Hand-over note after the visit to a crate moulder

They want a single-shaft shredder for rejected crates, start-up lumps and film, all thermoplastic. The chips go back into new crates. We expect to build 40 a year.

**Work**
- 1.3 t an hour. The largest pieces are 1.2 m by 0.9 m. Hollow crates must not ride on top of the rotor.
- Chips must pass a 45 mm round hole.

**Place**
- The bay is 2.6 m wide and 2.4 m deep. While open for cleaning, the machine may reach 0.8 m further back and 1.5 m further forward than when it is shut. The roof beams are at 4.6 m, machine open or shut.
- The hall crane lifts 6 t.
- Packers work next to the bay, so heavy lumps must not make the frame ring.

**What it meets**
- The feed belt is there already: 1.2 m wide, dropping scrap from 2.3 m above the floor. It rolls back for cleaning.
- Chips fall into the customer's closed box, which stands on castors, 1.2 m wide and 0.5 m high.
- Supplies are 400 V, fused at 63 A, and air at 6 bar. Hydraulic oil is barred, since a leak would spoil a batch.

**Cleaning and service**
- Colours change twice a shift. One person must reach every surface that scrap touches and be done in 15 minutes. Nothing that is lifted out by hand may weigh over 15 kg.
- Blunt edges are renewed in place with hand tools.

**Safety**
- EN 12012-1 applies. Nobody may reach a turning rotor, from the feed side or from the outlet.

**Our shop**
We cut, fold, weld and machine steel. At this volume there is no money for dies.

The designer's answer:

Heights are above the floor; "before" and "behind" are measured from the rotor's axis.

## What the brief asks of the machine

The chamber is 1,350 wide for pieces of 1.2 m. A 22 kW motor gives 143 N m. Through 24.5:1, less 7%, that is 3,250 N m at 60 rpm, or 22 kN at the outer knives' 150 mm radius. At a stall I allow 8,000 N m. The machine draws 44 A of the 63 A. Whether 22 kW makes 1.3 t/h depends on the scrap.

## Choices that fix the layout

| Question | Chosen | Rejected, and why |
|---|---|---|
| Feeding hollow crates | pusher swinging over a curved floor | gravity alone: crates ride on the rotor. Sliding ram: its guides run among chips and must be cleaned at each colour change |
| Pusher drive | two air cylinders in boxes beside the hopper | behind the back wall (1,105 behind) a cylinder 910 long ends at 2,015; with the sill 527 before the axis that makes 2.54 m |
| Motor | beside the chamber, with belt and shaft-mounted gearbox | in line with the rotor: a motor 630 long on the gearbox's outer face makes the machine 2.76 m wide |
| Reaching the chamber | hopper tilts back 35° | 45° reaches about 850 behind the tail, and 800 is free |
| Reaching the screen | front door, hinged at the left | a flap hinged at its top: about 200 kg for one person to lift |

The sill is at 2,015, under the belt. From its edge to the knives is √(527² + 985²) − 150 = 967 mm, beyond the 850 mm that EN ISO 13857 gives for an arm's reach. The hood opens 1,350 above the sill, which leaves over 1 m above the belt for a 0.9 m lump. Its front top corner sets the tilted height: 1,500 + 1,762 sin 35° + 1,955 cos 35° = 4,112.

## Cutting one bite at a time

Thirty-nine knives stand on tracks 33.75 apart, each at its own angle, so they meet the fixed knives one after another. Ribs and grooves alternate on the rotor, with knife tips at 150 and 135. Five toothed fixed knives mesh with them at a 0.3 gap. Beside a rib's knife the gap is 1.2: 0.1 for its pocket, 0.3 for bearing play and 0.8 for a rotor 45 K warmer than the beam.

At a stall a groove knife presses 8,000/0.1353 = 59 kN on one tooth. The bed supports the tooth to within 9.6 of its tip. The tooth is 31.6 wide and 30 thick: 59,000 × 9.6/4,740 is about 120 MPa, before the notch effect of its corners. That, and fatigue under repeated stalls, must be worked out before the knives are released.

Each rotor knife has four edges and is held by a wedge and one M12 screw. The wedge's seat leans 20° away from the knife, so the wedge comes out first and the knife is turned in place. The chamber's sides split at the rotor's axis, so the rotor lifts out with its bearings.

## Pressing scrap without oil

Each cylinder, bore 125, pushes with 7.36 kN at 6 bar. The levers are 350 long; at the worst end of the 68° swing their effective arm is 288. That gives 2 × 7.36 × 0.288 = 4.2 kN m, or 5 kN at the face's middle, 842 from the pivot; in mid-swing, with the full arm of 350, it is 6 kN. Drawn back at work, the pusher leaves about 1.07 m to the front wall. Spring-applied locks clamp the rods when the air is off.

## Opening for a colour change

The door opens 93° and takes the screens with it. One full-width screen would weigh about 20 kg. Two halves weigh 0.212 m² × 47 kg/m² = 10 kg each. They stand in hooks and come out without fasteners. Their holes are 38.

Two M24 bolts clamp the door. A turn slackens them, and washers swing out from under their heads. The door's top reaches over the hopper's seal bar, so the door opens first. Then a 25 kN screw jack tilts the hopper in about 50 s. Over the whole travel its arm is at least 746, so it gives 18.6 kN m where 11 is needed.

From the floor nobody reaches the hood's ceiling, at 2,015 + 1,350 = 3,365, or its back wall, 1,685 behind the sill. So each machine comes with a wheeled platform, braked and railed all round, its floor at 1,400, and a brush 1.8 m long with a tilting head. The platform takes the rolled-back belt's place while door and hopper are shut, the rotor is at rest and the main switch is locked off. From a shoulder 1,300 above its floor and 300 before the sill, the top of the back wall is √(1,985² + 475²) = 2,041 away. The brush and a half-stretched arm reach 2,300.

## A base that doesn't ring

A folded beam under the chamber is filled with 0.27 m³ of concrete, about 630 kg. With it the machine comes to 5.2 t, within the crane's 6 t. The outlet is at 585, above the 0.5 m box.

## Materials and processes at 40 a year

| Pieces | Material | Process, and what it asks |
|---|---|---|
| Beam shell, deck, guards, hopper boxes, hood | S235, mostly 3 to 10 | laser, brake, weld; bend radius 1.5 thicknesses |
| Side frames, rear walls, door ends | S355, 20 to 25 | laser; holes that must line up are made after welding |
| Saddles, caps | S355, 90 | flame-cut, relieved, milled, bored together |
| Knife beam, crossbeam | S355 | roughed, relieved, milled to size |
| Rotor | 42CrMo4 | turned, milled, ground, balanced |
| Rotor and fixed knives | D2 | milled, vacuum hardened, ground |
| Wedges, backing blocks | 42CrMo4 | milled, tempered softer than the knives |
| Floor, pusher face, stripper bar | wear steel 450 HB | laser; the floor is rolled |
| Screens | S355, 6 | holes cut flat, lips folded, the rest rolled |
| Pusher wiper | UHMW-PE | sawn, chamfered |
| Beam fill | concrete | poured with the base upside down |

Bought: motor, gearbox, belt drive, jack, cylinders with rod locks, valves, bearings, seals, feet, guard lock, sensors and cabinet devices. The cleaning platform and its brush are bought too.

## Order of assembly

1. Weld and fill the base, fit its feet and level it.
2. Bolt on saddles, lower liners, knife beam and rear frame.
3. Lower in the rotor, complete with knives and bearings. Fit fixed knives and floor, then caps and crossbeam.
4. Fit jack, motor, gearbox, belt and guard.
5. Build pusher and cylinders into the hopper, bolt on the hood, and pin the whole to frame and jack. Screw on its side panels, the middle ones last.
6. Hang the door and hook in the screens.
7. Wire, pipe and test.

## Check against the brief

| Target | Verdict |
|---|---|
| 1.3 t/h | to be tested |
| Pieces 1.2 × 0.9 m | met: 1.27 m between the pusher's hubs, 1.07 m before its face |
| Hollow crates don't ride | pusher provided; to be tested |
| Chips pass 45 mm | met: 38 mm holes |
| 2.6 m wide, 2.4 m deep | met: 2.29 m over belt guard and button box; 2.15 m shut |
| 0.8 m further back and 1.5 m further forward, when open | met: 0.62 m for the hopper, 1.24 m for the door |
| 4.6 m high | met: 3.46 m shut, 4.11 m tilted |
| 6 t | met at 5.2 t specified; the first machine is to be weighed |
| Frame doesn't ring | to be tested |
| Belt 1.2 m wide at 2.3 m | met: inlet 1.48 m wide, sill at 2.02 m |
| Box 1.2 m wide, 0.5 m high | met: outlet 1.07 m wide, at 0.585 m |
| 63 A, 6 bar, no hydraulic oil | running current met at 44 A; the motor starts and reverses direct on line, and that current is still to be worked out against the fuses' curve: if it's too high, a soft starter is needed; air and oil met: air at 6 bar and a screw jack do the moving |
| Every surface reached, in 15 min | door and hopper open for it; the hood, out of reach from the floor, is cleaned from the platform, where arm and brush reach 2.3 m and 2.04 m is needed; reach and time to be tested |
| Under 15 kg by hand | met for cleaning: 10 kg; met for the covers that service takes off: a hopper side panel in one piece would weigh about 33 kg and take two people, so it's made in three, of 9, 13 and 13 kg with their seam strips; the belt guard is 1.5 thick and weighs 13.5 kg, where 2 would make it 18 kg; heavier parts, such as a cylinder of 24 kg, need lifting gear |
| Edges renewed in place | met: one screw each on the rotor; fixed knives are unscrewed from below |
| No reach to a turning rotor | feed side met from the floor: 967 mm from the sill, against 850; missed from the belt, which needs a fixed enclosure, its loading end still to be worked out, and a coded sensor that stops rotor and pusher when it rolls back; missed at the outlet until the box has its collar and magnet |
| EN 12012-1 | guard lock and sensors provided; to be assessed |
| Our shop, no dies | no piece needs its own die; rolling the curved plates, heat treatment, balancing, surface coating and the concrete fill lie outside cutting, folding, welding and machining, and need suppliers before release |

Weak spots:
- The outlet is open as delivered, and lies only about 290 from the screen's holes. The customer's box is its guard, but it first needs a collar that closes the 85 mm up to the outlet and takes the door's latches. The collar's shape waits for the length and lid of the customer's box. A coded magnet fixed to the box must be read before the rotor runs, and the latches open only with the door.
- The door's clamping bolts aren't sensed; only their preload holds them. Each needs two safety switches in the guard circuit, one for its washer swung in and one for its head screwed down on it; their place clear of the opening door is still to be found, and the torque still rests on the wrench.
- Air is dear to use: a full cycle takes about 130 litres of free air.
- The longest panels don't fit the tumbler and are deburred by hand.

The model that follows doesn't yet have the belt's enclosure and sensor, the bolts' switches or the box's collar and magnet. All of them hold up its release. The cleaning platform and its brush stand apart from the machine and aren't drawn.

design.py (build123d, millimetres) builds the pieces and their assembly, and ends with product, the parts list, where each made piece names the folder of its shop programs. Its other words: bodies: what moves as one, the first standing still; joins: how the copies of a body hold; joints: a tree, each at 0 in the pose drawn; after: joints that move first; stops: copies that meet at the end of a range; loops: pins that close a linkage; couples: gears, screws, belts and cables; order: each copy with the way it comes from, and how far; show: about six seconds of the product at work; yearly: how many are made in a year; spec: the ratings, loads, sizes and flows of such a product; drives: what moves each axis; tools: tool points with their payload; unit: two parts of one bought reducer or screw; harnesses: wires and cables with their ends, holds and runs, cut to length; fills: oil, gas, sand, potting or vacuum in a vessel, not drawn; tolerances: datums, sizes and fits that matter, by piece. Part 1 of 8:

FILE: design.py
import math
from collections import Counter

from build123d import *


def sin(angle):
    return math.sin(math.radians(angle))


def cos(angle):
    return math.cos(math.radians(angle))


def tan(angle):
    return math.tan(math.radians(angle))


UP, DOWN, RIGHT, LEFT, FRONT, BACK = (0, 0, 1), (0, 0, -1), (1, 0, 0), (-1, 0, 0), (0, -1, 0), (0, 1, 0)


def at(point, way):
    """The place of a screw, pin or ring: its z points along way."""
    return Plane(origin=point, x_dir=BACK if way[0] else RIGHT, z_dir=way).location


def both_sides(x, points):
    """Places on the faces at +x, then at -x, that look outward; points are (y, z)."""
    return [at((hand * x, y, z), (hand, 0, 0)) for hand in (1, -1) for y, z in points]


def pair(x, thickness):
    """The right and the left place of a plate whose inner face lies at x."""
    return [Pos(x, 0, 0), Pos(-x - thickness, 0, 0)]


def oblong(u0, u1, v0, v1, *radius):
    return [(u0, v0, *radius), (u1, v0, *radius), (u1, v1, *radius), (u0, v1, *radius)]


def about(point, turn):
    return Pos(*point) * turn * Pos(*point).inverse()


def turned_round(y):
    """The right and the left place of a piece that is symmetric about y."""
    return [GROUND, about((0, y, 0), Rot(0, 0, 180))]


def polar(centre, radius, angle):
    """(y, z) at an angle from straight down, toward the rear."""
    return centre[0] + radius * sin(angle), centre[1] - radius * cos(angle)


def yz(place, y=0, z=0):
    point = (place * Pos(0, y, z)).position
    return point.Y, point.Z


def aimed(x, start, end):
    return at((x, *start), (0, end[0] - start[0], end[1] - start[1]))


# ---- Main sizes. The base is drawn about the floor under the rotor; chamber, door, drive and lower hopper, shut, about the rotor's axis.
HALF = 675  # half the chamber's width
SIDE_X, SIDE_T, SIDE_Y = 700, 90, 190  # saddles and caps: inner face, thickness, half length
OUTER_X = SIDE_X + SIDE_T
AXIS_Z = 1030
PIVOT, TILT, TILT_MAX = (1235, 470), 28.5, 35
HINGE, DOOR_OPEN = (-745, -235), 93
SWING, SWING_AT, SWING_MIN, SWING_MAX = (140, 830), 28.5, 16, 84  # the pusher's axis, and its angles from hanging plumb
MOUTH, VALLEY, SLOPE = (-127, 248), (115, 115), 19.5  # the hopper parts from the chamber along a V
GROUND, CHAMBER = Pos(0, 0, 0), Pos(0, 0, AXIS_Z)
TURNED_OVER = [Rot(0, 0, 0), Rot(0, 180, 0)]
HOPPER = CHAMBER * about((0, *PIVOT), Rot(-TILT, 0, 0))
PUSHER = HOPPER * Pos(0, *SWING) * Rot(SWING_AT, 0, 0)
DOOR = CHAMBER * about((*HINGE, 0), Rot(0, 0, -DOOR_OPEN))
CLEAR = {4: 4.5, 5: 5.5, 6: 6.6, 8: 9, 10: 11, 12: 13.5, 16: 17.5, 20: 22, 24: 26}
CAP_HEAD = {4: (7, 3), 5: (8.5, 4), 6: (10, 5), 8: (13, 6), 10: (16, 8), 12: (18, 10), 16: (24, 14), 20: (30, 17)}  # diameter, key
HEX_HEAD = {8: (13, 5.3, 6.8), 10: (16, 6.4, 8.4), 12: (18, 7.5, 10.8), 16: (24, 10, 14.8), 20: (30, 12.5, 18), 24: (36, 15, 21.5)}  # flats, head, nut
FLANGE_HEAD = {16: (21, 14.4, 35, 2.4)}  # flats, head, flange, its edge
CLINCH_HOLE = 5.4  # for a self-clinching nut M4
WASHERS = {10: (10.5, 20, 2), 16: (17, 30, 3), 20: (21, 37, 3)}  # ISO 7089: bore, outside, thickness
LARGE_WASHER = (10.5, 30, 2.5)  # ISO 7093, M10
BUTTON_HEAD = {4: 7.6, 5: 9.5, 6: 10.5, 8: 14}
SHOULDER_SCREWS = {10: (16, 7, 5, 8, 13), 25: (36, 16, 12, 20, 27)}  # ISO 7379: head, its height, key, thread, its length
SUNK_HEAD = {8: 17.92, 12: 26.88, 16: 33.6}
BEND = 1.5  # inner bend radius, in thicknesses
EDGE_BREAK = 0.3  # on the cut edges of sheet and plate, which are drawn square
VENT = 8  # lets the air out of a hollow that is welded shut
CIRCLIPS, CIRCLIP_T, CIRCLIP_GROOVE = {30: (28.6, 3.5), 35: (33, 3.9)}, 1.5, 1.6  # DIN 471: for each shaft the groove's diameter and the ring's width


def parting(y, above=0):
    """The point at y that lies so far above the rear slope of the V, measured square to it."""
    return y, VALLEY[1] + (y - VALLEY[0]) * tan(SLOPE) + above / cos(SLOPE)


def station(y, above=0):
    """Where that point lies along the normal of PARTING."""
    return -(y - VALLEY[0] + above * sin(SLOPE)) / cos(SLOPE)


PARTING = Plane(origin=(0, *VALLEY), x_dir=RIGHT, z_dir=(0, -cos(SLOPE), -sin(SLOPE)))

# ---- Base
BASE_Z, KERB_Z, RAIL_Z = 130, 192, 330
BASE_FRONT, BASE_BACK, BASE_RIGHT = -35, 1365, 830
SILL_T, SILL_FRONT, SILL_BACK = 6, 48, 1215  # the sills' tops end short of their soles
BEAM_T, BEAM_Y = 8, 100
BEAM_SECTION = [(560, BASE_Z), (560, 335), (175, 780), (BEAM_Y, 600), (BEAM_Y, BASE_Z)]
FILL_BARS, FILL_BAR_D = [at((-SIDE_X, y, 250), RIGHT) for y in (220, 440)], 20  # the fill sets round them and hangs on them
BEAM_END_T, FRAME_T = 15, 20
FRAME_X = SIDE_X + BEAM_END_T
FRAME_OUT = FRAME_X + FRAME_T
SADDLE_H, PAD_T, PAD_BACK = 270, 30, 295
PAD_Z = AXIS_Z - SADDLE_H - PAD_T
LEG_Z, LEG_PAD_T, LEG_FRONT, LEG_BACK = 835, 20, 1120, 1445
LEG_PAD_Y, LEG_PAD_L, LEG_PAD_W = 1245, 250, 85
LEG_EDGE = [(890, RAIL_Z), (LEG_FRONT, LEG_Z)]
POST_X, POST_Z = -860, 430
POST_SECTION = [(200, POST_Z), (30, POST_Z), (BASE_FRONT, 390), (BASE_FRONT, BASE_Z)]
DECK_FRONT, DECK_BACK, DECK_T = 210, 1310, 10
DECK_SECTION = [(-FRAME_OUT, RAIL_Z), (-1150, RAIL_Z), (-1280, 200), (-1280, BASE_Z)]
DECK_COVER, DECK_COVER_T = [(-1000, 135), (-1000, 325), (-1145, 325), (-1265, 205), (-1195, 135)], 2
HAND_HOLE, HAND_HOLE_D = (-1105, 225), 110  # behind the cover; by it a spanner reaches the foot's stud
DECK_COVER_HOLES = [(-1235 + 50 * k, 205 + 50 * k) for k in range(3)] + [(-1020, 305), (-1020, 155)]
DECK_COVER_SCREWS = [at((x, y + way[1] * (DECK_T + DECK_COVER_T), z), way) for y, way in ((DECK_FRONT, FRONT), (DECK_BACK, BACK)) for x, z in DECK_COVER_HOLES]
DECK_RIBS = [Pos(0, y, 0) for y in (360, 875)]  # under the jack and the motor
BLOCK, BLOCK_H = 80, 40
CABLE_SLOT, EDGE_GUARD_T = (0, 590), 1.5
CONDUIT, CONDUIT_D, CONDUIT_WALL, CONDUIT_L = at((655, BEAM_Y - 12, 530), (0, cos(25), sin(25))), 33.7, 2.6, 255
CONDUIT_ENDS = [at((0, 0, 0), DOWN), Pos(0, 0, CONDUIT_L)]
FEET = [(775, 35, BASE_Z + SILL_T), (775, 1305, BASE_Z + SILL_T), (-775, 35, BASE_Z),
        (-1230, DECK_FRONT + BLOCK / 2, BASE_Z), (-1230, DECK_BACK - BLOCK / 2, BASE_Z)]  # x, y, underside of the block

# ---- Chamber
HOUSING_D, COVER_D, COVER_CIRCLE, FLANGE_T, COVER_T = 230, 290, 262, 15, 18
WALL_T = SIDE_X - HALF
POCKET_X, POCKET_Z = 745, -245  # the recess in the saddle in which its screws stand
SADDLE_OUTLINE, SADDLE_POCKET = oblong(-SIDE_Y, SIDE_Y, -SADDLE_H, 0), oblong(-135, 174, POCKET_Z, -155, 12)
CAP_OUTLINE = [(-SIDE_Y, 0), (-SIDE_Y, MOUTH[1]), MOUTH, (*VALLEY, 12), parting(SIDE_Y), (SIDE_Y, 0)]
CAP_POCKET, CAP_POCKET_X = [(-146, 238, 10), (-15, 163, 9), (-95, 126, 30), (-146, 55, 9)], OUTER_X - 17
SADDLE_SCREWS = [at((hand * 768, y, POCKET_Z), UP) for hand in (1, -1) for y in (-90, 0, 90)]
CAP_SCREWS = [at((hand * 726, y, 95), UP) for hand in (1, -1) for y in (-138, 150)]
DOWELS = [at((hand * 718, y, -15), UP) for hand in (1, -1) for y in (-172, 176)]
DOWEL_ROOM, DOWEL_SLOT = 32, (14, 12.06)  # a cap's front dowel stands in a reamed hole, its rear one in a slot that points at it
COVER_SCREWS = both_sides(OUTER_X + FLANGE_T + COVER_T, [polar((0, 0), COVER_CIRCLE / 2, a) for a in range(0, 360, 60)])
BEAM_HOLES, BEAM_TAIL_HOLES, CROSS_HOLES = [(112, -178), (152, -222)], [(236, -205)], [(-166, 226), (-164, 190), (-105, 155)]
BEAM_SCREWS = both_sides(POCKET_X, BEAM_HOLES)
BEAM_PINS, BEAM_DOWEL_X, BEAM_DOWEL_L = [(158, -186), (112, -212)], 650, 90  # dowels take the cutting force off the screws
BEAM_DOWELS, PULL_THREAD, PULL_DEPTH = both_sides(BEAM_DOWEL_X, BEAM_PINS), 8, 16  # a puller screws into each dowel's outer end
CROSS_EYES = [Pos(hand * 450, -168, MOUTH[1]) for hand in (1, -1)]  # M12 for the eye bolts that lift crossbeam and caps
BEAM_TAIL_SCREWS = both_sides(SIDE_X, BEAM_TAIL_HOLES)
CROSS_SCREWS = both_sides(CAP_POCKET_X, CROSS_HOLES)
STRIPPER = Pos(0, -215, 218) * Rot(36, 0, 0)  # the crossbeam's sloping face: z runs up it
STRIPPER_FROM, STRIPPER_TO, STRIPPER_T, STRIPPER_SEAT = -80, -150, 15, 11
STRIPPER_FACE = STRIPPER * Pos(0, STRIPPER_SEAT - STRIPPER_T, 0)  # it stands over the screens' upper lips, and keeps them from lifting into the knives
COMB_W, COMB_H, COMB_FLANK = 30, 18, 80
STRIPPER_SCREWS = [STRIPPER_FACE * at((135 * (k - 4.5), 0, -108), FRONT) for k in range(10)]
FLOOR_R, FLOOR_T, FLOOR_FROM, FLOOR_TO = 955, 12, 7, 64.5
RIB_T, RIB_H = 20, 50
LIP_T, LIP_LAP = 6, 3.5  # the lip reaches so many degrees to each side of the floor's top edge
FLOOR_HOLES = [polar(SWING, FLOOR_R + FLOOR_T + RIB_H / 2, 16 + 7.5 * k) for k in range(7)]
FLOOR_SCREWS = both_sides(SIDE_X, FLOOR_HOLES)
RIM_T, RIM_OUT, WALL_FLANGE_T = 10, OUTER_X - 2, 20
RIM_Z = LEG_Z + LEG_PAD_T - AXIS_Z
WALL_RIM = [(SIDE_Y + WALL_FLANGE_T + 1, -235), (1100, RIM_Z), (1400, RIM_Z), (1545, -108), (1505, 16), (1020, 390)]
WALL_PEAK, WALL_NOSE = 1045, (SIDE_Y, WALL_RIM[0][1] - 1)
WALL_SCREWS = [at((hand * 762, SIDE_Y + WALL_FLANGE_T, z), BACK) for hand in (1, -1) for z in (-50, -120)]
LEG_SCREWS = [at((hand * 762, LEG_PAD_Y + y, RIM_Z + RIM_T), UP) for hand in (1, -1) for y in (-85, 85)]
WALL_EYES = [aimed(hand * 770, *WALL_RIM[k:k + 2]) * at((0, -RIM_T, run), FRONT) for hand in (1, -1) for k, run in ((0, 270), (1, LEG_PAD_Y - WALL_RIM[1][0]))]
WALL_EYE_R, WALL_EYE_T = 34, 12
PIVOT_BEAM, PIVOT_BEAM_SIZE, TUBE_WALL = (1130, 170), 140, 8
LUG_X, LUG_T, LUG_R, FORK_T, PIVOT_D = 605, 40, 50, 20, 40
HOPPER_LUGS = pair(LUG_X + LUG_T + 1, FORK_T) + pair(LUG_X - 1 - FORK_T, FORK_T)
PIVOT_PINS = both_sides(FORK_T + 1 - LUG_X, [PIVOT])
PIVOT_PIN_L, PIN_HEAD_D, PIN_HEAD_T = LUG_T + 2 * FORK_T + 6, 90, 8
PIN_HOLES = [(0, 34), (0, -34)]
PIN_SCREWS = [pin * Pos(*hole, PIN_HEAD_T) for pin in PIVOT_PINS for hole in PIN_HOLES]
COVER_POSTS = [(232, 50), (232, -85), (290, -195), (1420, -120), (1090, 290), (790, 250), (490, 145)]
SIDE_COVER_SCREWS = both_sides(OUTER_X, COVER_POSTS)

# ---- Rotor and knives
ROTOR_R, ROOT_R, RIB_W, TRACK, TRACKS = 140, 125, 32, 33.75, 39
RIB_TIP, GROOVE_TIP, GAP = 150, 135, 0.3
SIDE_GAP = 1.2  # beside a rib's knife: 0.1 for its pocket, 0.3 for the bearing's end play, 0.8 for a rotor 45 K warmer than the beam
KNIFE_W, KNIFE_H, KNIFE_T, WAIST, EDGE_LEAD = 33.5, 40, 24, 4.5, 20
POCKET_BACK, POCKET_FRONT, BACK_R, FRONT_R = -35, 20, 5.5, 6  # from the cutting edge; its corners
WEDGE_LEAN, KNIFE_FLANK = 20, math.degrees(math.atan(2 * WAIST / KNIFE_H))  # the wedge's seat leans away from the knife, so the wedge goes in last and comes out first
WEDGE_SEAT, WEDGE_BACK, WEDGE_FRONT = Pos(0, 0, -KNIFE_H) * Rot(-WEDGE_LEAN, 0, 0), -8, 30  # about the knife's lower edge
WEDGE_DRAW, WEDGE_NOSE, WEDGE_TOP, WEDGE_CHAMFER = 2.5, 16, 22, 1  # the room under a wedge takes up 1.4 along its pocket
WEDGE_HEEL, WEDGE_STEP, WEDGE_SCREW = 7, 1, Pos(0, 14, 10)
JOURNAL_D, BEARING_D, BEARING_W, BEARING_X, FLOAT = 120, 180, 46, 735, 2  # bearing 23024; the left one floats
SEAL_SEAT, END_PLATE_D, END_PLATE_T, LEAD_IN = 14, 130, 15, 4
SEAL_W, LIP_LEAD_L, LIP_LEAD_D = 12, 7, 133  # the collar's lead-in to DIN 3760, for a seal that goes on lip first
INNER_SEALS = [at((hand * (BEARING_X - SEAL_SEAT + SEAL_W), 0, 0), (-hand, 0, 0)) for hand in (1, -1)]  # lips toward the drum: spent grease lifts them and flushes the labyrinth
JOURNAL_FIT, SEAT_FIT, HOUSING_FIT, SPIGOT_FIT, PIN_FIT, DOWEL_FIT = 0.03, -0.01, -0.02, -0.1, -0.05, 0.015  # n6, h6, h6, f8, f8, m6
DRUM_X, NUT_W, TAB_T, TAB_W, TAB_R = SIDE_X - 2, 20, 2, 14, 55.3  # lock nut KM24, tab washer MB24
LABYRINTH, LABYRINTH_X = (92, 100), SIDE_X - 10  # a lip of the housing runs in a groove of the drum and keeps film from the seal
COLLAR_D, NECK_D, SEAT_D, SEAT_X, SEAT_L = 140, 110, 100, -925, 240
KEY_W, KEY_H, KEY_L, KEY_DEPTH = 28, 16, 200, 10  # DIN 6885 for a shaft of 100
KEY = Pos(SEAT_X - SEAT_L / 2, 0, SEAT_D / 2 - KEY_DEPTH)
TAB_SLOT, TAB_PLAY = (34, TAB_W + 2), 0.2  # the slot's floor lies over the seal's neck, and it ends short of the lip
TAB_SLOTS = [Pos(hand * (shoulder + BEARING_W - 6 + TAB_SLOT[0] / 2), 0, TAB_R - TAB_PLAY) for hand, shoulder in ((1, BEARING_X), (-1, BEARING_X + FLOAT))]
HOUSINGS = both_sides(SIDE_X, [(0, 0)])
NIPPLE, GREASE_WAY = Pos(102, 0, SIDE_T + FLANGE_T + COVER_T), 5
GREASE_PLUG = at((HOUSING_D / 2 - 0.5, 0, BEARING_X - SIDE_X + BEARING_W / 2 + FLOAT / 2), RIGHT)  # shuts the cross drilling to the bearing's groove
BEARINGS = [at((BEARING_X, 0, 0), RIGHT), at((-BEARING_X - FLOAT, 0, 0), LEFT)]
BARRING_SCREW, BARRING_BORE = at((784, 0, 0), RIGHT), 33  # by its socket the door's key turns the rotor when knives are changed
COVER_FACES, BARRING_PLUG_D, BARRING_PLUG_L = both_sides(OUTER_X + FLANGE_T + COVER_T, [(0, 0)]), 30, 12
NECK_GUARD_D, NECK_GUARD_WALL, NECK_GUARD_GAP = 159, 4, 4  # shrouds the turning shaft between drive cover and gearbox


def knife_place(track):
    """The middle of a cutting edge. Groove and rib knives each stand in a V, whose arms take turns."""
    tip, apex, step = (RIB_TIP, 295, 7) if track % 2 else (GROOVE_TIP, 115, 3.5)
    return Pos(track * TRACK, 0, 0) * Rot(apex - step * (abs(track) + (track < 0)), 0, 0) * Pos(0, EDGE_LEAD, math.sqrt(tip**2 - EDGE_LEAD**2))


KNIVES = [knife_place(k - TRACKS // 2) for k in range(TRACKS)]
WEDGES = [knife * WEDGE_SEAT for knife in KNIVES]
BED = Rot(-20, 0, 0)  # the fixed knives rise toward the rotor
BED_TOP, FIXED_T, FIXED_W, FIXED_L, FIXED_CORNER = -37, 30, 125, 8 * TRACK, 0.5
TOOTH_TIP, TOOTH_ROOT = (math.sqrt((tip + GAP) ** 2 - BED_TOP**2) for tip in (GROOVE_TIP, RIB_TIP))
BED_BACK, BED_UNDER, SET_BACK = 320, -182, 5
FIXED_PITCH, FIXED_CLEAR, FIXED_PLAY = FIXED_L / 3, 19, 0.8  # the wide holes let the push screws set the gap; by its play each knife is centred on its tracks
FIXED_KNIVES = [BED * Pos(k * FIXED_L, TOOTH_TIP + FIXED_W / 2, BED_TOP - FIXED_T) for k in range(-2, 3)]
FIXED_SCREWS = [knife * at((k * FIXED_PITCH, 0, BED_UNDER - BED_TOP + FIXED_T), DOWN) for knife in FIXED_KNIVES for k in (-1, 0, 1)]
JIG_HOLE, JIG_GRID, JIG_SLOT_L, JIG_SLOT_PITCH = 12, (130, 44), 16, 234  # by these a knife is held in the presetting jig
PUSH_NUTS = [BED * at((k * FIXED_L + hand * 2 * TRACK, BED_BACK, BED_TOP - FIXED_T / 2), BACK) for k in range(-2, 3) for hand in (1, -1)]
PUSH_SCREWS = [nut * Pos(0, 0, 80 + TOOTH_TIP + FIXED_W - BED_BACK) for nut in PUSH_NUTS]

# ---- Door
SCREEN_R, SCREEN_T, SCREEN_LIP, SCREEN_ARC, SCREEN_END = 155, 6, 190, 130, 4
SCREEN_HOLE, HOLE_PITCH, ROW_PITCH, ROWS = 38, 60, 52, 6
FIELD, FIELD_OPEN = 224, (200, 274)  # a field of holes lies between two ribs
LINER_BORE, SHROUD_R = 2 * ROTOR_R + 2, SCREEN_R - 1.5  # the liners close right round the rotor's end discs, and fill the screens' ends
LINER_PINS, LINER_PIN_D, LINER_PIN_L = both_sides(HALF + 1, [polar((0, 0), (LINER_BORE / 2 + SHROUD_R) / 2, -80)]), 6, 40
KEEPER_T, KEEPER_W, KEEPER_ARC = 3, 25, (-110, -12)
DOOR_X, DOOR_END_T, DOOR_RIB_T, DOOR_T = HALF - 2, 20, 12, 8
DOOR_IN = DOOR_X - DOOR_END_T
DOOR_RIBS = [Pos(k * FIELD, 0, 0) for k in range(-2, 3)]
DOOR_FRONT, DOOR_TOP, DOOR_FOOT, SHELF_T = -320, 298, -247, 6
LOWER_LIP, UPPER_LIP = Rot(SCREEN_END, 0, 0), Rot(SCREEN_END - SCREEN_ARC, 0, 0)  # each lip points down its z
SHELF = [yz(UPPER_LIP, SCREEN_T, -SCREEN_LIP - 4), (-234, 240), (DOOR_FRONT + DOOR_T, 240)]
DOOR_BAR = [yz(LOWER_LIP, y, z) for y, z in ((-SCREEN_T, -180), (-SCREEN_T - 20, -180), (-SCREEN_T - 20, -242), (-SCREEN_T, -242))]
SCREENS = [Rot(SCREEN_END - SCREEN_ARC / 2, 0, 0) * turn * Pos(1.5 * FIELD + 0.5, 0, 0) for turn in turned_round(0)]
HOOKS, HOOK_T, HOOK_W = [LOWER_LIP * Pos(k * FIELD, 0, -SCREEN_LIP) for k in (-2, -1, 1, 2)], 8, 8  # about the edge of the screens' lower lips
HOOK_H, HOOK_PLAY, HOOK_SHANK = 12, 2, 42
HOOK_NOTCHES, HOOK_NOTCH = [hook * Pos(0, 0, HOOK_H + 3) * Rot(180, 0, 0) for hook in HOOKS], oblong(-22, 22, -14, 14, 6)  # in the knife beam
DOOR_EYE = Pos(DOOR_END_T / 2, -285, DOOR_TOP)  # M10 for an eye bolt
CHUTE_T, CHUTE_Z, OUTLET_X, CHUTE_BACKS = 3, -445, 535, (-155, -18, -18)
CHUTE_FRONT = DOOR_FRONT + DOOR_T + CHUTE_T
CHUTE_SIDE = [(OUTLET_X, CHUTE_Z), (DOOR_IN, DOOR_FOOT - 6), (DOOR_IN, DOOR_FOOT + 24)]
CHUTE_HOLES = [(y, DOOR_FOOT + 12) for y in (-270, -60)]
CHUTE_SCREWS = both_sides(CHUTE_T - DOOR_IN, CHUTE_HOLES)
LATCH = (-130, -205)
LATCH_HOLES = [(LATCH[0], LATCH[1] + dz) for dz in (10, -10)]
LATCHES = [place * Rot(0, 0, turn) for place, turn in zip(both_sides(DOOR_X, [LATCH]), (0, 180))]
LATCH_STOPS = [at((hand * SIDE_X, LATCH[0], LATCH[1] - 38), (-hand, 0, 0)) for hand in (1, -1)]  # their heads stand 3 over the latches' levers while the door is shut
HINGE_D, KNUCKLE_R, HINGE_H, HINGE_ZS, HINGE_BUSH_L, THRUST_T = 35, 45, 90, (-185, 85), 30, 3
HINGE_PIN_L, HINGE_PIN_END = MOUTH[1] + SADDLE_H + 0.4, 6  # between its circlips, and beyond them
THRUST_BORE, THRUST_D = HINGE_D + 0.5, 70
HINGE_HOLES = [(y, z) for y in (-292, -252) for z in (22, 68)]
HINGE_SCREWS = [at((-DOOR_IN, y, z0 + z), RIGHT) for z0 in HINGE_ZS for y, z in HINGE_HOLES]
LOCK_X, LOCK_ZS, LOCK_FLANGE_T, LOCK_PITCH = 749, (-165, 160), 30, 3
LOCK_FOOT, LOCK_THREAD, LOCK_HEAD, LOCK_HEAD_H, SOCKET_DEPTH = -205, 22, 44, 24, 12
C_WASHER_R, C_WASHER_T, C_WASHER_ARM, C_WASHER_SLOT = 35, 15, 50, 24.4  # on the flange's outer face
C_WASHER_SHUT = math.degrees(math.acos((LOCK_X - DOOR_X - C_WASHER_R) / C_WASHER_ARM))  # from level; open, it stands upright against the door's end
WASHER_PIVOTS = [at((DOOR_X + C_WASHER_R, -SIDE_Y - LOCK_FLANGE_T, z - math.copysign(C_WASHER_ARM * sin(C_WASHER_SHUT), z)), FRONT) for z in LOCK_ZS]
C_WASHERS = [pivot * Pos(0, 0, C_WASHER_T / 2) * Rot(turn, 0, 0) * Rot(0, 0, 90) for pivot, turn in zip(WASHER_PIVOTS, (0, 180))]
WASHER_PIVOT_D, WASHER_PIVOT_L, DISC_SPRING = 10, 16, (10.2, 20, 0.8, 1.35)  # DIN 2093: bore, outside, thickness, free height
LOCK_NECK, FLANGE_POCKET = LOCK_FLANGE_T + C_WASHER_T + LOCK_PITCH, 10  # the bolts stand one turn slack
SHACKLE_HOLE, SHACKLE_Z = 22, 205  # the door's free end is lifted by it
LOCK_BOLTS = [at((LOCK_X, -SIDE_Y, z), FRONT) for z in LOCK_ZS]
RAMP_FLAT, RAMP_L, RAMP_DROP = 38, 58, 6  # the door is on the flat before its tongue reaches the guard lock
RAMP_SCREWS = [at((x, -SIDE_Y - 25, -250), FRONT) for x in (740, 770)]
HANDLE, HANDLE_L = (480, DOOR_FRONT, 205), 300
HANDLE_SCREWS = [at((HANDLE[0] + hand * HANDLE_L / 2, DOOR_FRONT + DOOR_T, HANDLE[2]), BACK) for hand in (1, -1)]

# ---- Lower hopper
SILL_Y, SILL_Z, TAIL_Y, BOX_X = -527, 985, 1625, 885
HOPPER_T, SKIN_T, BOX_T, FRONT_T, PANEL_FRAME_T, DOUBLER_T = 10, 3, 4, 5, 8, 15
BOX_IN, BOX_OUT = HALF + HOPPER_T, BOX_X - SKIN_T
SEAM = 3  # between hopper and chamber
CREASE, SKIRT_X, SKIRT_TOP, SKIRT_FOOT, SKIRT_FRONT, BOX_FLOOR_T = 80, 802, 30, -32, 135, 6  # the heights are taken over the parting
BOX_NOSE = [(SILL_Y, SILL_Z), (SILL_Y, 940), (-148, 263)]
BOX_LOW = (VALLEY[0], VALLEY[1] + SEAM)
CREASE_Y, SKIRT_TOP_Y = 24, 84  # where the panel's two folds meet the box's underside
LEAN = 28


def front(along, out):
    """A point measured from the mouth, up the hopper's front wall and out from it."""
    return MOUTH[0] - along * sin(LEAN) - out * cos(LEAN), MOUTH[1] + along * cos(LEAN) - out * sin(LEAN)


NOSE_OUT, NOSE_TOP, STRIP_T, BAR_T, BAR_TOP, BAR_SLOT = 88, 250, 3, 4, 198, 40
NOSE_SECTION = [front(NOSE_TOP, 0), front(NOSE_TOP, NOSE_OUT), front(NOSE_OUT * tan(LEAN), NOSE_OUT), (MOUTH[0] - 3, MOUTH[1])]
NOSE_WAY = (0, -cos(LEAN), -sin(LEAN))
NOSE_BAR, NOSE_BAR_T, BAR_HOLES = at((0, *front(165, NOSE_OUT - FRONT_T)), NOSE_WAY), 12, [(x, 0) for x in (-610, -320, 0, 320, 610)]
BAR_SCREWS = [NOSE_BAR * Pos(*hole, FRONT_T + STRIP_T + BAR_T) for hole in BAR_HOLES]
SILL_STRIP, SILL_STRIP_W, SILL_STRIP_T = Pos(0, SILL_Y + 42, SILL_Z), 50, 12
SILL_SCREWS = [at((285 * (k - 1.5), 0, -FRONT_T), DOWN) for k in range(4)]
PANEL_HOLES = [(-490 + 298 * k, SILL_Z - 20) for k in range(8)] + [(-392, 741), (-268, 520), (-144, 298), (25, 205)]
PANEL_SCREWS = both_sides(BOX_X, PANEL_HOLES)
PANEL_SEAMS = [(70, 590), (725, 690)]  # each side panel is made in three, so that one person can lift them: y of the seam, and z of its strip's middle
PANEL_STRIP, PANEL_STRIP_T, PANEL_STRIP_HOLES = (50, 500), 6, [(12, z) for z in (-210, 0, 210)]
PANEL_STRIPS = [place * Rot(0, 0, turn) for place, turn in zip(both_sides(BOX_OUT, PANEL_SEAMS), (0, 180, 0, 180))]
SEAM_SCREWS = [strip * Pos(*hole, SKIN_T) for strip in PANEL_STRIPS for hole in PANEL_STRIP_HOLES]
RIGHT_SKIRT = [at((SKIRT_X, *parting(170 + 300 * k, -8)), RIGHT) for k in range(5)]
LEFT_SKIRT = [at((-SKIRT_X, *parting(y, -8)), LEFT) for y in (170, 360, 590, 850, 1110, 1370)]  # one to each side of the jack's notch
SKIRT_SCREWS = RIGHT_SKIRT + LEFT_SKIRT
HOPPER_BEAM, HOPPER_BEAM_SIZE = (PIVOT[0], 670), 120
BEAM_VENT = (HOPPER_BEAM[0] - 30, HOPPER_BEAM[1])
LEDGE_Y, LEDGE_T, BACK_WALL_TO = 870, 6, 95
LEDGE = [(LEDGE_Y, SILL_Z), (LEDGE_Y, 945), polar(SWING, FLOOR_R + HOPPER_T, BACK_WALL_TO)]
LEDGE_RIBS, LEDGE_RIB_T = [Pos(270 * (k - 1.5), 0, 0) for k in range(4)], 8
HOSE_HOLE, HOSE_HOLE_D, JACK_SLOT_Y, JACK_SLOT_L, JACK_NOTCH_L = (1420, 800), 40, 450, 150, 180
CHAMFER_SLOPE = math.degrees(math.atan2(CREASE - SKIRT_TOP, BOX_X - SKIRT_X))
HOOD = PARTING.location * Pos(-SKIRT_X, SKIRT_TOP, station(JACK_SLOT_Y, (CREASE + SKIRT_TOP) / 2)) * Rot(0, 0, -CHAMFER_SLOPE) * Rot(90, 0, 0)  # on the left panel's chamfer; z points out of it
HOOD_W, HOOD_L, HOOD_REACH, HOOD_CHEEKS = 170, 85, 92, (87, 22)
LEAD_HOLE = (1400, 720)  # the reed switches' leads pass the wall apart from the hoses
GROMMETS = [at((HALF, *LEAD_HOLE), RIGHT), *both_sides(HALF, [HOSE_HOLE])]
SIGHT_R, SIGHT_SLOT, SIGHT_SLOTS, SIGHT_ARC = 480, (70, 6), 21, 80  # an arc of slots through which the cylinder is seen at work
UCF_SIDE, UCF_PITCH, UCF_FLANGE, SHAFT_D = 175, 143, 20, 60  # UCF212
UCF_HOLES = [(SWING[0] + i * UCF_PITCH / 2, SWING[1] + j * UCF_PITCH / 2) for i in (1, -1) for j in (1, -1)]
UCF_SCREWS = both_sides(SIDE_X + UCF_FLANGE, UCF_HOLES)
GRUB_SCREWS = [Rot(0, 0, turn) * at((0, SHAFT_D / 2 + 10, 58.7), BACK) for turn in (-60, 60)]
UCF_NIPPLE = at((70, 0, 34), RIGHT)
LIFTING_PAD, LIFTING_PAD_H = 40, 25  # M16 for eye bolts, under the lower hopper's top
LOWER_PADS = [Pos(hand * (BOX_IN + LIFTING_PAD / 2), y, SILL_Z - BOX_T) for hand in (1, -1) for y in (-400, 1300)]
SWING_BEARINGS = both_sides(SIDE_X, [SWING])

# ---- Pusher, about its own axis
ARM_X, ARM_T, FACE_Y, FACE_T, BACKING_T = 650, 20, -145, 12, 15
PUSHER_FOOT, PUSHER_SIZE, FACE_TEETH = -932, 180, 48
PUSHER_BEAM = Pos(0, FACE_Y + FACE_T + BACKING_T + PUSHER_SIZE / 2, PUSHER_FOOT + PUSHER_SIZE / 2)
FACE_SCREWS = [at((180 * (k - 3.5), FACE_Y, z), FRONT) for k in range(8) for z in (-785, -900)]
WIPER_Y, WIPER_W, WIPER_T, WIPER_LEAD, SHIM_T, SHIMS = -70, 60, 12, 5, 2, 2  # shims set the wiper 2 or 3 off the floor as built; the steel stays 9 off it
WIPER_Z = PUSHER_FOOT - SHIMS * SHIM_T - WIPER_T
HEEL, HEEL_W, HEEL_T = PUSHER_BEAM * Pos(0, PUSHER_SIZE / 2, -42) * Rot(45, 0, 0), 80, 8
WIPER_SCREWS = [at((240 * (k - 2.5), WIPER_Y, WIPER_Z), DOWN) for k in range(6)]
HUB_D, HUB_T, SQUARE, SQUARE_CORNER, SHAFT_FIT = 145, 15, 46, 3.5, -0.02
HUB_HOLES = [polar((0, 0), 52, a) for a in range(0, 360, 60)]
HUB_SCREWS = both_sides(HUB_T - ARM_X, HUB_HOLES)
LEVER_L, LEVER_T, LEVER_SET, CYLINDER_X, LEVER_ROOT, LEVER_EYE_R = 350, 30, -43, 800, 100, 32
LEVER_HUB, LEVER_HUB_X, LEVER_HUB_L, LEVER_HUB_W, LEVER_HUB_TOP = Rot(-45, 0, 0), 772, 80, 120, 70  # slit through a corner of the square, so that it closes on all four flats
LEVER_HUBS, SQUARE_PLAY, SLIT = [place * LEVER_HUB for place in pair(LEVER_HUB_X + LEVER_HUB_L / 2, 0)], 0.05, 3
PINCH_SCREWS, PINCH_L = [at((x, 30, 48), BACK) for x in (-20, 20)], 65  # tightened with 250 N m
ANCHOR, ANCHOR_W, WASHER_T = (1280, 670), 38, 8
ANCHOR_WASHERS, LEVER_WASHERS = both_sides(CYLINDER_X + ANCHOR_W / 2, [ANCHOR]), both_sides(LEVER_HUB_X + LEVER_HUB_L, [(0, 0)])
SHAFT_SHOULDER = LEVER_HUB_X - ARM_X
BORE, STROKE, CYLINDER_SIDE, CYLINDER_CAP, CYLINDER_EYE, ROD_D, FORK_PIN, FORK_W = 125, 400, 140, 55, 50, 32, 30, 55  # ISO 15552
ROD_LOCK_L = 125  # on the front cap: springs clamp the rod, and air frees it
CYLINDER_L, CYLINDER_SHUT = 160 + STROKE, 385 + STROKE + ROD_LOCK_L  # over the caps; pin to pin
LEVER_TIP, ANCHOR_AT = yz(PUSHER, *polar((0, 0), LEVER_L, LEVER_SET)), yz(HOPPER, *ANCHOR)
CYLINDERS = [aimed(hand * CYLINDER_X, ANCHOR_AT, LEVER_TIP) for hand in (1, -1)]
CYLINDER_OUT = math.dist(ANCHOR_AT, LEVER_TIP) - CYLINDER_SHUT
RODS = [cylinder * Pos(0, 0, CYLINDER_OUT) for cylinder in CYLINDERS]
PORT_D, AIR_WAY, HOSE_D, SOCKET_H, SOCKET_L = 20.96, 13, 12, 24, 32  # G1/2
PORTS = [at((0, CYLINDER_SIDE / 2, CYLINDER_EYE + z), BACK) for z in (CYLINDER_CAP / 2, CYLINDER_L - CYLINDER_CAP / 2)]
PILOT_D, PILOT_WAY, PILOT_HOSE_D, PILOT_SOCKET = 9.73, 5, 6, (13, 19)  # G1/8, for the rod locks
ROD_LOCK_PORT = at((35, CYLINDER_SIDE / 2, CYLINDER_EYE + CYLINDER_L + ROD_LOCK_L / 2), BACK)
VALVE = at((0, TAIL_Y - SKIN_T, HOSE_HOLE[1]), FRONT)
VALVE_PORTS, VALVE_INLET = [Pos(0, y, 45) for y in (-20, 20)], at((-28, -45, 22), FRONT)
SHUTTLE, SHUTTLE_SIZE = Pos(0, 0, VALVE_PORTS[0].position.Z), (70, 90, 45)
SHUTTLE_PORTS, SHUTTLE_SCREWS = ([SHUTTLE * Pos(x, y, SHUTTLE_SIZE[2]) for x, y in spots] for spots in ([(0, port.position.Y) for port in VALVE_PORTS], [(-26, 0), (26, 0)]))
SHUTTLE_SEATS = [screw * Pos(0, 0, -SHUTTLE_SIZE[2]) for screw in SHUTTLE_SCREWS]
PILOT_OUTLET, PILOT_SWITCH = (SHUTTLE * at((0, way[1] * SHUTTLE_SIZE[1] / 2, SHUTTLE_SIZE[2] / 2), way) for way in (BACK, FRONT))
PRESSURE_SWITCH_L = 48
VALVE_EXHAUSTS = [at((x, -45, 22), FRONT) for x in (8, 44)]
VALVE_HOLES = [at((x, 0, 0), DOWN) for x in (-50, 50)]
FORK_PINS = both_sides(CYLINDER_X + FORK_W / 2, [LEVER_TIP])

# ---- Upper hopper, about the middle of its sill
UPPER = HOPPER * Pos(0, SILL_Y, SILL_Z)
UPPER_X, INLET_X, INLET_H, UPPER_H, UPPER_L = 825, 740, 1350, 1390, 1720
EAVES, BEVEL = [(UPPER_L, 0), (UPPER_L, 1190), (1130, UPPER_H), (0, UPPER_H)], 50  # along this line the sides fold in at 45 degrees to meet the roof
ROOF_X = UPPER_X - BEVEL - SKIN_T * sin(45)
SHROUD_HOLES = [(22, 320 + 410 * k) for k in range(3)]  # for the shroud of a feed conveyor
CEILING = [(SKIN_T, INLET_H), (1120, INLET_H), (1685, 1160), (1685, 450), (LEDGE_Y - SILL_Y + 2, 2)]
FLARE = [(HALF, 235), (INLET_X, 135)]
UPPER_HOLES, UPPER_FLANGE_T = [(750, 330 + 330 * k) for k in range(4)], 12
UPPER_SCREWS = [at((hand * x, SILL_Y + y, SILL_Z - BOX_T), DOWN) for hand in (1, -1) for x, y in UPPER_HOLES]
ROOF_EYE, LIFTING_RIB_T = Pos(UPPER_X - BEVEL - LIFTING_PAD, 0, UPPER_H + BEVEL - SKIN_T), 30  # M16 for the eye bolts that lift the whole hopper
LIFTING_RIBS = [Pos(0, y, 0) * Rot(0, 0, turn) for turn in (0, 180) for y in (550, 1100)]
RAIL_Y, RAIL_W, RAIL_T, RAIL_BACKING_T = 320, 150, 4, 10
RAIL_SCREWS = [at((x, RAIL_Y + dy, INLET_H - RAIL_T), DOWN) for x in (-340, 0, 340) for dy in (-55, 55)]

# ---- Jack, about the floor
JACK_X, JACK_FOOT, JACK_EYE, JACK_PIN, EYE_W, CHEEK = -830, (320, 385), (450, 370), 25, 30, 35
FORK_GAP, FORK_DEPTH, HEAD_GAP = EYE_W + 2, 36, 0.5  # the screws are tightened on their shoulders, and leave the forks' cheeks free
JACK_SHUT, JACK_STROKE, JACK_TUBE, JACK_ROD, JACK_ROD_L = 1010, 500, 800, 40, 900
JACK_TOP = yz(HOPPER, *JACK_EYE)
JACK = aimed(JACK_X, JACK_FOOT, JACK_TOP)
JACK_OUT = math.dist(JACK_FOOT, JACK_TOP) - JACK_SHUT

# ---- Drive
GEARBOX_X, GEARBOX_W, GEARBOX_FLANGE, GEAR_RATIO = -1070, 250, 30, 15.3
INPUT, INPUT_D, HOLLOW_D = (138, 0), 48, 140
MOTOR_H, MOTOR_PITCH, MOTOR_C, MOTOR_FOOT, MOTOR_D, MOTOR_L, MOTOR_SHAFT = 180, 279, 121, 22, 355, 630, 110  # IEC 180L B3
MOTOR_PLATE_T, SHOULDER_X = 25, -1215
MOTOR = (870, RAIL_Z + MOTOR_PLATE_T + MOTOR_H - AXIS_Z)
BELT_ANGLE = math.degrees(math.atan2(MOTOR[1] - INPUT[1], MOTOR[0] - INPUT[0]))
MOTOR_PLATE = Pos(SHOULDER_X + MOTOR_C + MOTOR_PITCH / 2, MOTOR[0], RAIL_Z)
MOTOR_PLATE_L, TENSION_GAP, TENSION_Z, TENSION_L = 610, 85, 17, 140
SLACKEN, TAKE_UP = 55, 35  # the motor slides so far forward to let the belt over the rims, and so far back as the belt stretches
SLIDE_ROWS, SLIDE_HOLES, SLIDE_BAR_T = [Pos(0, y - (SLACKEN - TAKE_UP) / 2, 0) for y in (227, -227)], [(130, 0), (-130, 0)], 20
MOTOR_SCREWS = [Pos(i * MOTOR_PITCH / 2, j * MOTOR_PITCH / 2, MOTOR_PLATE_T + MOTOR_FOOT) for i in (1, -1) for j in (1, -1)]
SLIDE_SCREWS = [row * Pos(*hole, MOTOR_PLATE_T) for row in SLIDE_ROWS for hole in SLIDE_HOLES]
TENSIONERS = [MOTOR_PLATE * at((x, -MOTOR_PLATE_L / 2 - TENSION_GAP, TENSION_Z), FRONT) for x in (-60, 60)]
SMALL_PULLEY, LARGE_PULLEY, GROOVES, GROOVE_PITCH, PULLEY_W, PULLEY_X = 250, 400, 4, 19, 82, -1322  # SPB
BUSH_D, BUSH_L, BUSH_TAPER = 108, 50.8, 4  # taper bush 3020
BUSH_SCREWS, BUSH_SCREW_D, BUSH_SCREW_L = [at((hand * 101.6 / 2, 0, 0), DOWN) for hand in (1, -1)], 15.9, 32  # half in the bush and half in the hub, they draw the taper tight
GEARBOX_EAR, EAR_R = (360, -270), 45  # on this arm the links carry 9 kN, and 22 kN at a stall
LINK_TOP, LINK_FOOT, LINK_T, LINK_W, LINK_GAP, LINK_PIN = (GEARBOX_EAR[0], AXIS_Z + GEARBOX_EAR[1]), (GEARBOX_EAR[0], 400), 15, 60, 70, 25
TORQUE_BUSH_D, TORQUE_BUSH_L = 80, 60  # its rubber cushions the knives' blows, and lets the gearbox follow its shaft
LINK_PIN_L = LINK_GAP + 2 * LINK_T
LINK_BOLTS, LINK_WASHERS = ([at((GEARBOX_X + hand * LINK_PIN_L / 2, *end), (hand, 0, 0)) for end in (LINK_TOP, LINK_FOOT)] for hand in (-1, 1))
OUTPUT, INPUT_END, MOTOR_END = (at((x, *centre), LEFT) * Rot(0, 0, 180) for x, centre in ((SEAT_X, (0, 0)), (SHOULDER_X, INPUT), (SHOULDER_X, MOTOR)))
PULLEYS = [at((PULLEY_X, *centre), RIGHT) for centre in (INPUT, MOTOR)]
GUARD_IN, GUARD_OUT, GUARD_R, GUARD_T, VENT_SECTORS = -1205, -1350, 290, 1.5, 8  # thin enough to be lifted off by hand
GUARD_CORNERS = [(740, -700), (1128, -700), (1128, -405), (1055, -290)]
GUARD_POSTS = [(-110, 0), (330, 150), (635, -335), (1070, -420), (1070, -650)]  # the third stands between the belt's strands
GUARD_BOSSES, GUARD_FEET = [(INPUT[0], 150), (INPUT[0], -150)], [(760, -650), (980, -650)]
GUARD_MOUNTS, GUARD_FOOT_SCREWS = ([at((GUARD_IN - SKIN_T, *hole), LEFT) for hole in holes] for holes in (GUARD_BOSSES, GUARD_FEET))
MOUNT_HOLE, MOUNT_LIP = 32, 5
GUARD_WASHERS = [mount * Pos(0, 0, MOUNT_LIP) for mount in GUARD_MOUNTS]
GUARD_SCREWS = [at((GUARD_OUT, *hole), LEFT) for hole in GUARD_POSTS]
BAND_SCREW, GUARD_LUG, GUARD_LUG_L = Pos(GUARD_IN - 18, *INPUT) * Rot(45, 0, 0) * Pos(0, 0, GUARD_R), 16, 30
HATCH = at((GUARD_OUT, *INPUT), LEFT) * Rot(0, 0, -BELT_ANGLE) * Pos(440, 170, 0)  # over the belt's lower strand, where its tension is tried
HATCH_HOLE, HATCH_SIZE = 50, (130, 70)
HATCH_SCREWS = [Pos(x, 0, GUARD_T) for x in (-48, 48)]
OIL_PLUGS = [at((-55, y, z), way) for y, z, way in ((90, 228, UP), (-205, -15, FRONT), (90, -228, DOWN))]  # filler with breather, level, drain
GEARBOX_BOSSES = [at((GUARD_IN + MOUNT_LIP - GEARBOX_X, *boss), LEFT) for boss in GUARD_BOSSES]

# ---- Controls
SWITCH_PLATE_T, SWITCH_W, SWITCH_L, SWITCH_Y, SWITCH_TOP = 8, 45, 195, -160, 65
SWITCH_X, SWITCH_PLATE_X, SWITCH_ENTRY = OUTER_X - SWITCH_W - 1, OUTER_X + SWITCH_PLATE_T, (SWITCH_Y, -85)
LOCK_ENTRY = at((SWITCH_X + SWITCH_W, *SWITCH_ENTRY), RIGHT)
LOCK_NOTCH = oblong(-SIDE_Y - 20, SWITCH_Y + SWITCH_W / 2 + 2, SWITCH_TOP - SWITCH_L - 7, SWITCH_TOP + 7, 11)
SWITCH_SCREWS = [at((SWITCH_X + SWITCH_W - 7, SWITCH_Y + dy, SWITCH_TOP - dz), RIGHT) for dy, dz in ((0, 85), (-16, 180), (16, 180))]
SWITCH_PLATE_SCREWS = [at((SWITCH_PLATE_X, -165, z), RIGHT) for z in (-155, -220)]
TONGUE = Pos(SWITCH_X + SWITCH_W / 2, SWITCH_Y, SWITCH_TOP - 18)
TONGUE_FOOT = -SIDE_Y - SWITCH_Y
TONGUE_SCREWS = [TONGUE * at((0, TONGUE_FOOT + 3, z), BACK) for z in (-14, 14)]
BUTTON_BOX = Pos(890, -170, -10) * Rot(78, 0, 0)  # the middle of its back; z points out of its face
BUTTON_BOX_SIZE, BUTTON_DEPTH = (85, 235, 95), 45
BUTTONS = [BUTTON_BOX * Pos(x, y, BUTTON_BOX_SIZE[2]) for y in (72, 30, -12) for x in (-18, 18)]
STOP_BUTTON = BUTTON_BOX * Pos(0, -65, BUTTON_BOX_SIZE[2])
BUTTON_BOX_SCREWS = [BUTTON_BOX * Pos(x, y, 3) for x in (-28, 28) for y in (-100, 100)]
BOX_GLAND, STATION_H = at((0, -BUTTON_BOX_SIZE[1] / 2, 35), FRONT), 53
LAMP, CHUTE_SENSOR = at((-SIDE_X, -30, 700), RIGHT), at((-SIDE_X, -115, 700), RIGHT)
REAR_SLOPE = math.degrees(math.atan2(WALL_RIM[-1][1] - WALL_RIM[-2][1], WALL_RIM[-2][0] - WALL_RIM[-1][0]))
STOP_STATION = Pos(738, *WALL_RIM[-1]) * Rot(-REAR_SLOPE, 0, 0) * Pos(0, 190, 0)
STOP_STATION_SCREWS = [STOP_STATION * Pos(0, y, 4) for y in (-41, 41)]
TOOL, TOOL_L, TOOL_AF, PEG_YS, PEG_R = (FRAME_OUT + 35, -45, 685), 370, 17, (20, 200), 6  # the bend of the hexagon key
PEG_L, PEG_HEAD_R, PEG_HEAD_H = 55, PEG_R + 2, 5
STATION_OUTLET = at((-17, 54, 28), BACK)
SENSOR_SIZE, SENSOR_X, SENSOR_Y, STUD_L, SENSOR_TAB_T = (26, 56, 22), -725, 600, 16, 8  # the hopper's sensor
HOPPER_SENSOR, SENSOR_MAGNET = (Pos(SENSOR_X, *parting(SENSOR_Y)) * Rot(SLOPE, 0, 0) * at((0, 0, above), way) for above, way in ((-29, UP), (SKIRT_TOP - 4 - BOX_FLOOR_T, DOWN)))
# The outlet is guarded by the closed granule box or conveyor hood of the line, which hangs on the door's latches. These open only with the door, so the guard lock holds both until the rotor stands.
# The chute sensor reads a coded magnet that is fixed for good to that box or hood; no loose one comes with the machine, so the rotor can't run over an open outlet.
DOOR_SENSOR, DOOR_SENSOR_L, DOOR_SENSOR_NOSE = at((-818, -275, -222), FRONT), 50, 25  # the door's end comes before it only within 4 degrees of fully open
BRACKET_T, BRACKET_W, BRACKET_REACH, BRACKET_BACK = 4, 54, 46, -150
BRACKET_SCREWS = [at((-OUTER_X - BRACKET_T, BRACKET_BACK - 15, DOOR_SENSOR.position.Z + dz), LEFT) for dz in (14, -14)]
DOOR_SENSOR_NUTS = [Pos(0, 0, 0), at((0, 0, -BRACKET_T), DOWN)]

# ---- Cabinet. Its door faces the rear
CABINET_SIZE, CABINET_T, LID_D = (380, 190, 800), 1.5, 18
CABINET = Pos(HALF - CABINET_SIZE[0] / 2, 1270, 300)  # the middle of its back's lower edge
CABINET_POSTS, CABINET_HOLES = [at((FRAME_X, 1320, z), LEFT) for z in (400, 720)], [(1410, z) for z in (-130, 45, -10)]
*CABINET_SCREWS, FRAME_EARTH = [at((HALF - CABINET_T, *hole), LEFT) for hole in [*map(yz, CABINET_POSTS), *[yz(CHAMBER, *hole) for hole in CABINET_HOLES]]]
GEAR_PLATE_SIZE, GEAR_PLATE_T, GEAR_PLATE_Y = (350, 780), 4, 15

GEAR_PLATE = CABINET * Plane(origin=(0, GEAR_PLATE_Y, CABINET_SIZE[2] / 2), x_dir=LEFT, z_dir=BACK).location
GEAR_PLATE_SCREWS = [GEAR_PLATE * Pos(x, y, 0) for x in (-160, 160) for y in (-380, 380)]
CABINET_BOSSES = [CABINET.inverse() * screw * Pos(0, 0, -GEAR_PLATE_T) for screw in GEAR_PLATE_SCREWS]
RAIL_YS, RAIL_LS, DUCT_YS, DUCT_W, DUCT_H, DUCT_FLOOR = (280, 106, -96, -275), (345, 280, 280, 280), (211, 1, -193, -355), 30, 60, 2
DIN_RAILS = [GEAR_PLATE * Pos(0, y, 0) for y in RAIL_YS]
DIN_RAIL_SCREWS = [rail * Pos(x, 0, 1) for rail in DIN_RAILS for x in (-120, 120)]
DUCT_X, DUCT_L, SIDE_DUCT_L = (GEAR_PLATE_SIZE[0] - DUCT_W) / 2, GEAR_PLATE_SIZE[0] - 2 * DUCT_W, DUCT_YS[0] - DUCT_YS[-1] + DUCT_W
DUCTS = [GEAR_PLATE * Pos(0, y, 0) for y in DUCT_YS]
SIDE_DUCTS = [GEAR_PLATE * Pos(hand * DUCT_X, (DUCT_YS[0] + DUCT_YS[-1]) / 2, 0) * Rot(0, 0, 90) for hand in (1, -1)]
DUCT_HOLES = [Pos(x, 0, DUCT_FLOOR) for x in (-120, 120)]
DUCT_SCREWS = [duct * hole for duct in DUCTS + SIDE_DUCTS for hole in DUCT_HOLES]
DEVICES = {  # for a 35 mm rail, EN 60715: width, height, depth, height of the front, depth of the shoulders
    "Control terminal": (4.2, 47.7, 42, 33.4, 31.5), "Power terminal": (12.2, 47.7, 47, 33.4, 38), "End stop": (8, 44, 30, 30, 22),
    "Main switch": (54, 80, 75, 45, 60), "Rotor breaker": (55, 120, 125, 45, 95), "Line contactor": (55, 114, 130, 68.4, 91), "Rotor contactor": (110, 114, 130, 68.4, 91),
    "Current relay": (45, 100, 115, 80, 95), "Monitor fuses": (52.5, 81, 58, 45, 44), "Branch breaker": (53.4, 85, 68, 45, 44), "Jack starter": (22.5, 100, 115, 80, 95),
    "Power supply": (40, 125, 113, 110, 100), "Standstill monitor": (22.5, 100, 115, 80, 95), "Earth block": (30, 66, 50, 45, 44), "Safety relay": (22.5, 100, 115, 80, 95),
    "Controller": (110, 100, 75, 70, 55), "Distribution block": (42, 58, 42, 40, 31.5),
}
ROWS_ON_RAILS = [["Control terminal"] * 49 + ["Power terminal"] * 8, ["Monitor fuses", "Current relay", "Rotor contactor", "Line contactor"],
                 ["Power supply", "Jack starter", "Branch breaker", "Rotor breaker", "Main switch", "Earth block"],
                 ["Controller", *["Safety relay"] * 2, *["Distribution block"] * 2, "Standstill monitor"]]


def on_rails():
    """Kind and place of each device, by its copy's name; a row stands between two end stops."""
    found, count = {}, Counter()
    for y, length, row in zip(RAIL_YS, RAIL_LS, ROWS_ON_RAILS):
        x = -length / 2
        for name in ["End stop", *row, "End stop"]:
            count[name] += 1
            found[f"{name}-{count[name]}"] = name, Pos(x + DEVICES[name][0] / 2, y, 2)
            x += DEVICES[name][0]
    return found


ON_RAILS = on_rails()
LID_OVER_PLATE = CABINET_SIZE[1] - GEAR_PLATE_Y
MAIN_SWITCH = CABINET.inverse() * GEAR_PLATE * ON_RAILS["Main switch-1"][1] * Pos(0, 0, LID_OVER_PLATE - 2)
LID_EARTH, LID_HINGE_ZS = at((-150, CABINET_SIZE[1] - 14, 440), FRONT), (110, 690)
